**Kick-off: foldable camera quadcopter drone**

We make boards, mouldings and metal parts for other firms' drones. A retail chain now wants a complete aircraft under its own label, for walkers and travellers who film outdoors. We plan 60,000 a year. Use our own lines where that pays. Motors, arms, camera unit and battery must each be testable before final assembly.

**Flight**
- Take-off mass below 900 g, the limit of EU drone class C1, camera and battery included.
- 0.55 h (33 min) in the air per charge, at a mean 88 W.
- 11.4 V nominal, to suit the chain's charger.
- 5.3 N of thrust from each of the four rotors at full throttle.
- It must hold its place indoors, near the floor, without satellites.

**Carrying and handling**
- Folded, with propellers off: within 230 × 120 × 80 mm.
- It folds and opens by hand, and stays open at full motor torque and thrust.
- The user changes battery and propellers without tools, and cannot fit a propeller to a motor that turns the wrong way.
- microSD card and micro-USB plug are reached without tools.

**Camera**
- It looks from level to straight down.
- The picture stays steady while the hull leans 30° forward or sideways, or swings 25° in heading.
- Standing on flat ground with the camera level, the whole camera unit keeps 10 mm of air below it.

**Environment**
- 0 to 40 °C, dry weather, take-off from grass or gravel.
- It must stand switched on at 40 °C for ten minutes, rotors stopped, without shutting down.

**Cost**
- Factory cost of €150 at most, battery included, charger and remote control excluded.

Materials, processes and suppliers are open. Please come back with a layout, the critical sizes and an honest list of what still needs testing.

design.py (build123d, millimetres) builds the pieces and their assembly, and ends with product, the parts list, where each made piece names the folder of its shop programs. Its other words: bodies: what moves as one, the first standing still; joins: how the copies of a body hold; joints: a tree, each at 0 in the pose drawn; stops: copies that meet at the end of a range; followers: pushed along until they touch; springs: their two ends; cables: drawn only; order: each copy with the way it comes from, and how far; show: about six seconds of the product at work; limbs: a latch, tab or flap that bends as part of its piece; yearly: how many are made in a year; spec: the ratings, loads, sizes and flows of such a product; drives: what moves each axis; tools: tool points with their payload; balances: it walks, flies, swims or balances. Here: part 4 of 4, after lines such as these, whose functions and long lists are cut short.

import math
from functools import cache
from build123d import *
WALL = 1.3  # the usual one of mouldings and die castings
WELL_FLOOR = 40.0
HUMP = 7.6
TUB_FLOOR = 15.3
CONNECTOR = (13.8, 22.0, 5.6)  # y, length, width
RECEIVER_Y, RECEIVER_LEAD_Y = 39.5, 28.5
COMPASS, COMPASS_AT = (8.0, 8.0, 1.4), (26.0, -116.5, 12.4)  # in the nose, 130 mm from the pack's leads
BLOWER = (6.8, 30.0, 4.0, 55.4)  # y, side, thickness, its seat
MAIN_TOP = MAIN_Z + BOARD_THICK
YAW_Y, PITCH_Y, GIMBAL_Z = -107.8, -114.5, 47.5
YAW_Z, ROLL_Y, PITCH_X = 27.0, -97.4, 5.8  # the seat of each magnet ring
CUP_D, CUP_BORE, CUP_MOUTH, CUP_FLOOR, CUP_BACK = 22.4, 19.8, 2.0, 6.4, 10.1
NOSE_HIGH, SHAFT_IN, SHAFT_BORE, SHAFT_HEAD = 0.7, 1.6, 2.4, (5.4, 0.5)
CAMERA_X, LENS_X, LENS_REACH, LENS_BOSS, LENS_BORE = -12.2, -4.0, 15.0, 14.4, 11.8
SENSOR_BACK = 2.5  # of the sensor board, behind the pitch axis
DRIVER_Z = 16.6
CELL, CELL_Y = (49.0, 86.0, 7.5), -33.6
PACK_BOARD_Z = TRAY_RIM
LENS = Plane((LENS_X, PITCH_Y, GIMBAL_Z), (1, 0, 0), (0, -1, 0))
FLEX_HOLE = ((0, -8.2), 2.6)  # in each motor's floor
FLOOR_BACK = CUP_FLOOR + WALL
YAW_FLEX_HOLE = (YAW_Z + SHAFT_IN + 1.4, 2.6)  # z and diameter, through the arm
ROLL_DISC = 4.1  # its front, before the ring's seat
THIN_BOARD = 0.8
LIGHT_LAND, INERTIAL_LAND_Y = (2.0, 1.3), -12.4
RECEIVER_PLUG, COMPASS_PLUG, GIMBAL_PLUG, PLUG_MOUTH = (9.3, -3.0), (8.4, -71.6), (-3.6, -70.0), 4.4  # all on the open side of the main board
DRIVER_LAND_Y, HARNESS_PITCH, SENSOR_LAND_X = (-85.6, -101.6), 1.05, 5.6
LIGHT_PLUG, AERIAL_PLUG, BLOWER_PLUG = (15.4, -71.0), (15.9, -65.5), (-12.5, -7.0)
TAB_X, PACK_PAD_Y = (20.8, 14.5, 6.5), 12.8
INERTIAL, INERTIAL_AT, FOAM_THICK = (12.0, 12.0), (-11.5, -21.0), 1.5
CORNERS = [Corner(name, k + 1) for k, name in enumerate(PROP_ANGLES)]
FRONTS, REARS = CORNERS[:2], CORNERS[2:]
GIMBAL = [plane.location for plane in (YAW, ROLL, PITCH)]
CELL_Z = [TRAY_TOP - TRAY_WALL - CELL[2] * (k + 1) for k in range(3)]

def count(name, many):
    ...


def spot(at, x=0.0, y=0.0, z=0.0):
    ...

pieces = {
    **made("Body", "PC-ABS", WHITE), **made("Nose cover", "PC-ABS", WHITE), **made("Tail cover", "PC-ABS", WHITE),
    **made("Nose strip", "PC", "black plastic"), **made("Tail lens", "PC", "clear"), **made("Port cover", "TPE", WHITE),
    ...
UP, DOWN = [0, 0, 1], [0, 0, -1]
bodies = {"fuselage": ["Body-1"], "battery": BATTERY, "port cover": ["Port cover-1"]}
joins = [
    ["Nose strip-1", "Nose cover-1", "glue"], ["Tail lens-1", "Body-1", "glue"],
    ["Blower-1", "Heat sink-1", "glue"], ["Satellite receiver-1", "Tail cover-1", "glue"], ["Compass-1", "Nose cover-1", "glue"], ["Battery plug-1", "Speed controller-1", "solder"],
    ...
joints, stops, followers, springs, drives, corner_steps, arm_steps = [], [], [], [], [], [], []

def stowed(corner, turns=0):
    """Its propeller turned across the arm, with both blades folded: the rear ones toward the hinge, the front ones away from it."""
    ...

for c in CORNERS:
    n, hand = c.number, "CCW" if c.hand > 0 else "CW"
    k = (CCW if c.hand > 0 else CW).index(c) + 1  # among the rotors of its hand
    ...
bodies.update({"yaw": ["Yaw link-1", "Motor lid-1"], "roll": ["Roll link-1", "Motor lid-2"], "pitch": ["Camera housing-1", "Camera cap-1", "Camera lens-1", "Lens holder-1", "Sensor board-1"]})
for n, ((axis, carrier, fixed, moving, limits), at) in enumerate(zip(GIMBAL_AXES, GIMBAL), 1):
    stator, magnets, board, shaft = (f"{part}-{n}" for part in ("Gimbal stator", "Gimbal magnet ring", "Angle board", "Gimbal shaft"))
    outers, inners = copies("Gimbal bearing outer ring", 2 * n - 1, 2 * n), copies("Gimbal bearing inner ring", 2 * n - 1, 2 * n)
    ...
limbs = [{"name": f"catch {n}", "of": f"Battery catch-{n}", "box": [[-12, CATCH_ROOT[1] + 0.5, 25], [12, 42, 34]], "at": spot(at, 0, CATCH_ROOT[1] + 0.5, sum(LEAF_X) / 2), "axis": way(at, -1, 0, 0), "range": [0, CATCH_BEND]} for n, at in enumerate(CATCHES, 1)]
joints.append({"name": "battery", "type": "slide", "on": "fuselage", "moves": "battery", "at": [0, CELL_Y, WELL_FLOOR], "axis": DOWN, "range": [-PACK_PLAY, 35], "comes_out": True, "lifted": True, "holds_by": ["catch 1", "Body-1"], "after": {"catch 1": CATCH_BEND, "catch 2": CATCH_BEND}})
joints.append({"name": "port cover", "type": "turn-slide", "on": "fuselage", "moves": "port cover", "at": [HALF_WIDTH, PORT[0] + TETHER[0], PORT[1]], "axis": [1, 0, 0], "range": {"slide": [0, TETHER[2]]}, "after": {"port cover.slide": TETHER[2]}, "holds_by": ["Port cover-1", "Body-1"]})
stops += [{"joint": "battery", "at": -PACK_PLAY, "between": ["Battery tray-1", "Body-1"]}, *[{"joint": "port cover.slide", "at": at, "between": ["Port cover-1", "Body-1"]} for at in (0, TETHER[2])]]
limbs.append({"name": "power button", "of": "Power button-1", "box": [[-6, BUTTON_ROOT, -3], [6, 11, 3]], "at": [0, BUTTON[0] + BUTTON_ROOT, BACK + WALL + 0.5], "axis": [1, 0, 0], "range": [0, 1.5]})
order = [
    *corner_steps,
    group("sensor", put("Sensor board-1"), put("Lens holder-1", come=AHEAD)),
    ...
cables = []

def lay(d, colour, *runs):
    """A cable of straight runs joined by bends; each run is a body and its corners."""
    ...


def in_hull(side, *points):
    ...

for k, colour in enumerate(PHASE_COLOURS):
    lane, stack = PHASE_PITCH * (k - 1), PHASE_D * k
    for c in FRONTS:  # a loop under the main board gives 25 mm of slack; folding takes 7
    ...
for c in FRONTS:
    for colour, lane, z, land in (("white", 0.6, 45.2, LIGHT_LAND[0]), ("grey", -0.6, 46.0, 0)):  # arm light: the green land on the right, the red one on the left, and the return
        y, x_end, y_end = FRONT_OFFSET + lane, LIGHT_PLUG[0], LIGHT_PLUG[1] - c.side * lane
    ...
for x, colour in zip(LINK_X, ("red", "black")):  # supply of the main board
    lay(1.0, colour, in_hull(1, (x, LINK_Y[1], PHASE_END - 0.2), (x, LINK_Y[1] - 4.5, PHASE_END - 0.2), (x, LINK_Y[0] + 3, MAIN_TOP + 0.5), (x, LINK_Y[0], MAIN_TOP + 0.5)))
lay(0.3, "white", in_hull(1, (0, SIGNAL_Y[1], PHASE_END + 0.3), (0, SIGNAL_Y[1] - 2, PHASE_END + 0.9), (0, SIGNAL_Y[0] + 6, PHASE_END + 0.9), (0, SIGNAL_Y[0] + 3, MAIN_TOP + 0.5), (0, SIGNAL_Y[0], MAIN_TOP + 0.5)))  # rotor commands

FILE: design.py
for k, colour in enumerate(("red", "black")):  # blower: long enough to plug it in with the heat sink lying beside the body
    (x, y), z, low = BLOWER_PLUG, 50.7 - 0.65 * k, MAIN_TOP + 1.4 - 0.65 * k
    lay(0.6, colour, in_hull(1, (-12 + 1.5 * k, -1, BLOWER[3] - BLOWER[2]), (-14.6, -1, z), (-20.4, -1, z), (-20.4, -33, z), (-24.5, -37.5, z), (-19.8, -42.5, z), (-15.5, -37.5, z), (-18.6, -32, z), (-18.6, -16, z), (-18.6, y, low), (x - 2.4, y, low)))
x, y = INERTIAL_AT[0], INERTIAL_AT[1] + INERTIAL[1] / 2
lay(0.2, "orange", in_hull(1, (x, y, MAIN_TOP + 3), (x, y + 1.2, MAIN_TOP + 3), (x, y + 1.6, MAIN_TOP + 0.2), (x, INERTIAL_LAND_Y + 0.6, MAIN_TOP + 0.2)))  # inertial unit
(x, y), z = RECEIVER_PLUG, MAIN_TOP + 0.7
lay(0.3, "white", in_hull(1, (0, RECEIVER_LEAD_Y, HUMP + WALL + 5), (0, RECEIVER_LEAD_Y, 43.4), (13, 21, 43.4), (13, 11, 43.4), (12.4, 8.7, z), (x, 7, z), (x, y + 2, z)))  # satellite receiver
(x, y), (x_start, y_start, low) = COMPASS_PLUG, COMPASS_AT
lay(0.3, "white", in_hull(1, (x_start - 2, y_start + COMPASS[1] / 2, low + 0.5), (20, -106, low + 0.5), (x, -88, low + 0.5), (x, -81.4, low + 0.5), (x, -81.4, 36), (x, -78, 39), (x, -78, z), (x, y - 2, z)))  # compass

BOARD_BACK = DRIVER_Z + THIN_BOARD + 0.2
(x, y), z = GIMBAL_PLUG, MAIN_TOP + 0.9
lay(0.2, "orange", in_hull(1, (x, y - PLUG_MOUTH, z), (x, -78, z), (x, -78, 39), (x, -81.4, 36), (x, -81.4, BOARD_BACK), (x, DRIVER_LAND_Y[0], BOARD_BACK)))  # main board to gimbal board: its cores run side by side, with no twist
# Through the gimbal: twelve micro-coax leads of 0.2 to the camera, and seven enamelled leads of 0.16 to each motor. They twist in the hollow shafts.
CAMERA_HARNESS, MOTOR_HARNESS, LANE = 0.8, 0.5, 0.7
HOLE_Y, UNDER_LID, BEHIND_SHAFT, BEFORE_DISC = FLEX_HOLE[0][1], -FLOOR_BACK - 0.75, -CUP_BACK - 0.2, ROLL_DISC + 0.85
LAND, UNDER_YAW = (DRIVER_LAND_Y[1] - 0.5, BOARD_BACK + 0.2), TUB_FLOOR + 1
YAW_LANDS, ROLL_LANDS, PITCH_LANDS, CAMERA_LANDS = (HARNESS_PITCH * k for k in (11, 6, 1, -7.5))  # the middle of each one's lands; the board hangs face down
ROLL_GAP = ROLL_Y - PITCH_Y - BEFORE_DISC  # from the pitch axis to the harness


def up_the_yaw_link(lane):
    return [(lane, YAW_Y, YAW_FLEX_HOLE[0]), (lane, ROLL_Y - UNDER_LID, YAW_FLEX_HOLE[0])]


def through_the_roll_shaft(lane):
    behind = [spot(GIMBAL[1], lane, y, z) for y, z in ((-8, UNDER_LID), (-4.4, BEHIND_SHAFT), (0, BEHIND_SHAFT))]
    return ("yaw", up_the_yaw_link(lane) + behind), ("roll", [spot(GIMBAL[1], 0, -lane, BEFORE_DISC), spot(GIMBAL[2], lane, -ROLL_GAP, -3)])


lay(MOTOR_HARNESS, "grey", ("fuselage", [(YAW_LANDS, *LAND), (YAW_LANDS, YAW_Y + HOLE_Y, LAND[1]), (0, YAW_Y + HOLE_Y, LAND[1]), spot(GIMBAL[0], 0, HOLE_Y, -5.2)]))  # yaw motor
lay(MOTOR_HARNESS, "grey", ("fuselage", [(ROLL_LANDS, *LAND), (ROLL_LANDS, YAW_Y, LAND[1]), (LANE, YAW_Y, UNDER_YAW)]), ("yaw", [*up_the_yaw_link(LANE), spot(GIMBAL[1], LANE, HOLE_Y, UNDER_LID), spot(GIMBAL[1], LANE, HOLE_Y, -5.2)]))  # roll motor
behind, (_, ahead) = through_the_roll_shaft(-LANE)
lay(MOTOR_HARNESS, "grey", ("fuselage", [(PITCH_LANDS, *LAND), (-5.5, YAW_Y + 3.4, LAND[1]), (-5.5, YAW_Y, LAND[1]), (-LANE, YAW_Y, UNDER_YAW)]), behind, ("roll", [*ahead, spot(GIMBAL[2], -LANE, -9.8, -5.3)]))  # pitch motor
behind, (_, ahead) = through_the_roll_shaft(0)
lay(CAMERA_HARNESS, "grey", ("fuselage", [(CAMERA_LANDS, *LAND), (CAMERA_LANDS, YAW_Y - 6.4, LAND[1] - 0.5), (0, YAW_Y - 6.4, UNDER_YAW), (0, YAW_Y, UNDER_YAW)]), behind,
    ("roll", [*ahead, spot(GIMBAL[2], 0, -ROLL_GAP - 3 - BEHIND_SHAFT, BEHIND_SHAFT), spot(GIMBAL[2], 0, 0, BEHIND_SHAFT)]),
    ("pitch", [spot(GIMBAL[2], 0, 0, SHAFT_IN - 0.4), spot(GIMBAL[2], 0, THIN_BOARD + CAMERA_HARNESS / 2 - SENSOR_BACK, PITCH_X - LENS_X - SENSOR_LAND_X)]))  # camera

tab_y, board_top = CELL_Y + CELL[1] / 2, PACK_BOARD_Z + THIN_BOARD
upper, middle, lower = (z + CELL[2] / 2 for z in CELL_Z)
for x, a, b in ((-TAB_X[0], upper, middle), (TAB_X[0], middle, lower)):  # the cells in series, each link with its balance lead
    lay(0.3, "grey", ("battery", [(x, tab_y, a), (x, tab_y + 1.5, a), (x, tab_y + 1.5, b), (x, tab_y, b)]))
    lay(0.6, "white", ("battery", [(x, tab_y + 1.9, b + 2), (x, PACK_PAD_Y, board_top)]))
for x, z in ((TAB_X[1], upper), (-TAB_X[1], lower)):  # plus and minus tab
    lay(0.3, "grey", ("battery", [(x, tab_y, z), (x, PACK_PAD_Y, z), (x, PACK_PAD_Y, board_top)]))
for x, d, colour in ((TAB_X[2], 2.8, "red"), (-TAB_X[2], 2.8, "black"), (0, 0.8, "yellow")):  # board to socket: plus, minus, data
    lay(d, colour, ("battery", [(x, PACK_PAD_Y, board_top), (x, CONNECTOR[0], WELL_FLOOR - 9)]))


THRUST = 5.3  # N from each rotor at full throttle, 2.8 times its share of the weight


def spin(turns):
    return {f"{c.name} rotor": 360 * turns for c in CORNERS}


product = {
    "name": "Folding camera quadcopter",
    "yearly": 60000,
    "pieces": pieces,
    "bodies": bodies,
    "joins": joins,
    "joints": joints,
    "stops": stops,
    "followers": followers,
    "springs": springs,
    "limbs": limbs,
    "drives": drives,
    "tools": [{"on": "Camera lens-1", "at": spot(LENS.location, z=LENS_REACH), "payload_kg": 0}],
    "cables": cables,
    "order": order,
    "show": [
        {"move": {**spin(2), "pitch": 90}, "seconds": 1, "steady": True},
        {"move": {**spin(4), "pitch": -30, "yaw": 28, "roll": -25}, "seconds": 1, "steady": True},
        {"move": {**spin(6), "pitch": 30, "yaw": -28, "roll": 25}, "seconds": 1, "steady": True},
        {"move": {**{name: angle for c in CORNERS for name, angle in stowed(c, turns=7).items()}, "pitch": 0, "yaw": 0, "roll": 0}, "seconds": 1},
        {"move": {f"{c.name} fold": c.fold for c in REARS}, "seconds": 0.8},
        {"move": {f"{c.name} fold": c.fold for c in FRONTS}, "seconds": 0.8},
        {"move": {f"{c.name} rotor": stowed(c, turns=7.5)[f"{c.name} rotor"] for c in FRONTS}, "seconds": 0.6},
    ],
    "balances": True,
    "spec": {"grams": 765, "volts": 11.4, "watts": 88, "run_hours": 0.55, "loads": [{"on": hub, "newtons": THRUST, "way": DOWN} for hand in ("CCW", "CW") for hub in count(f"Propeller hub {hand}", 2)]},
}
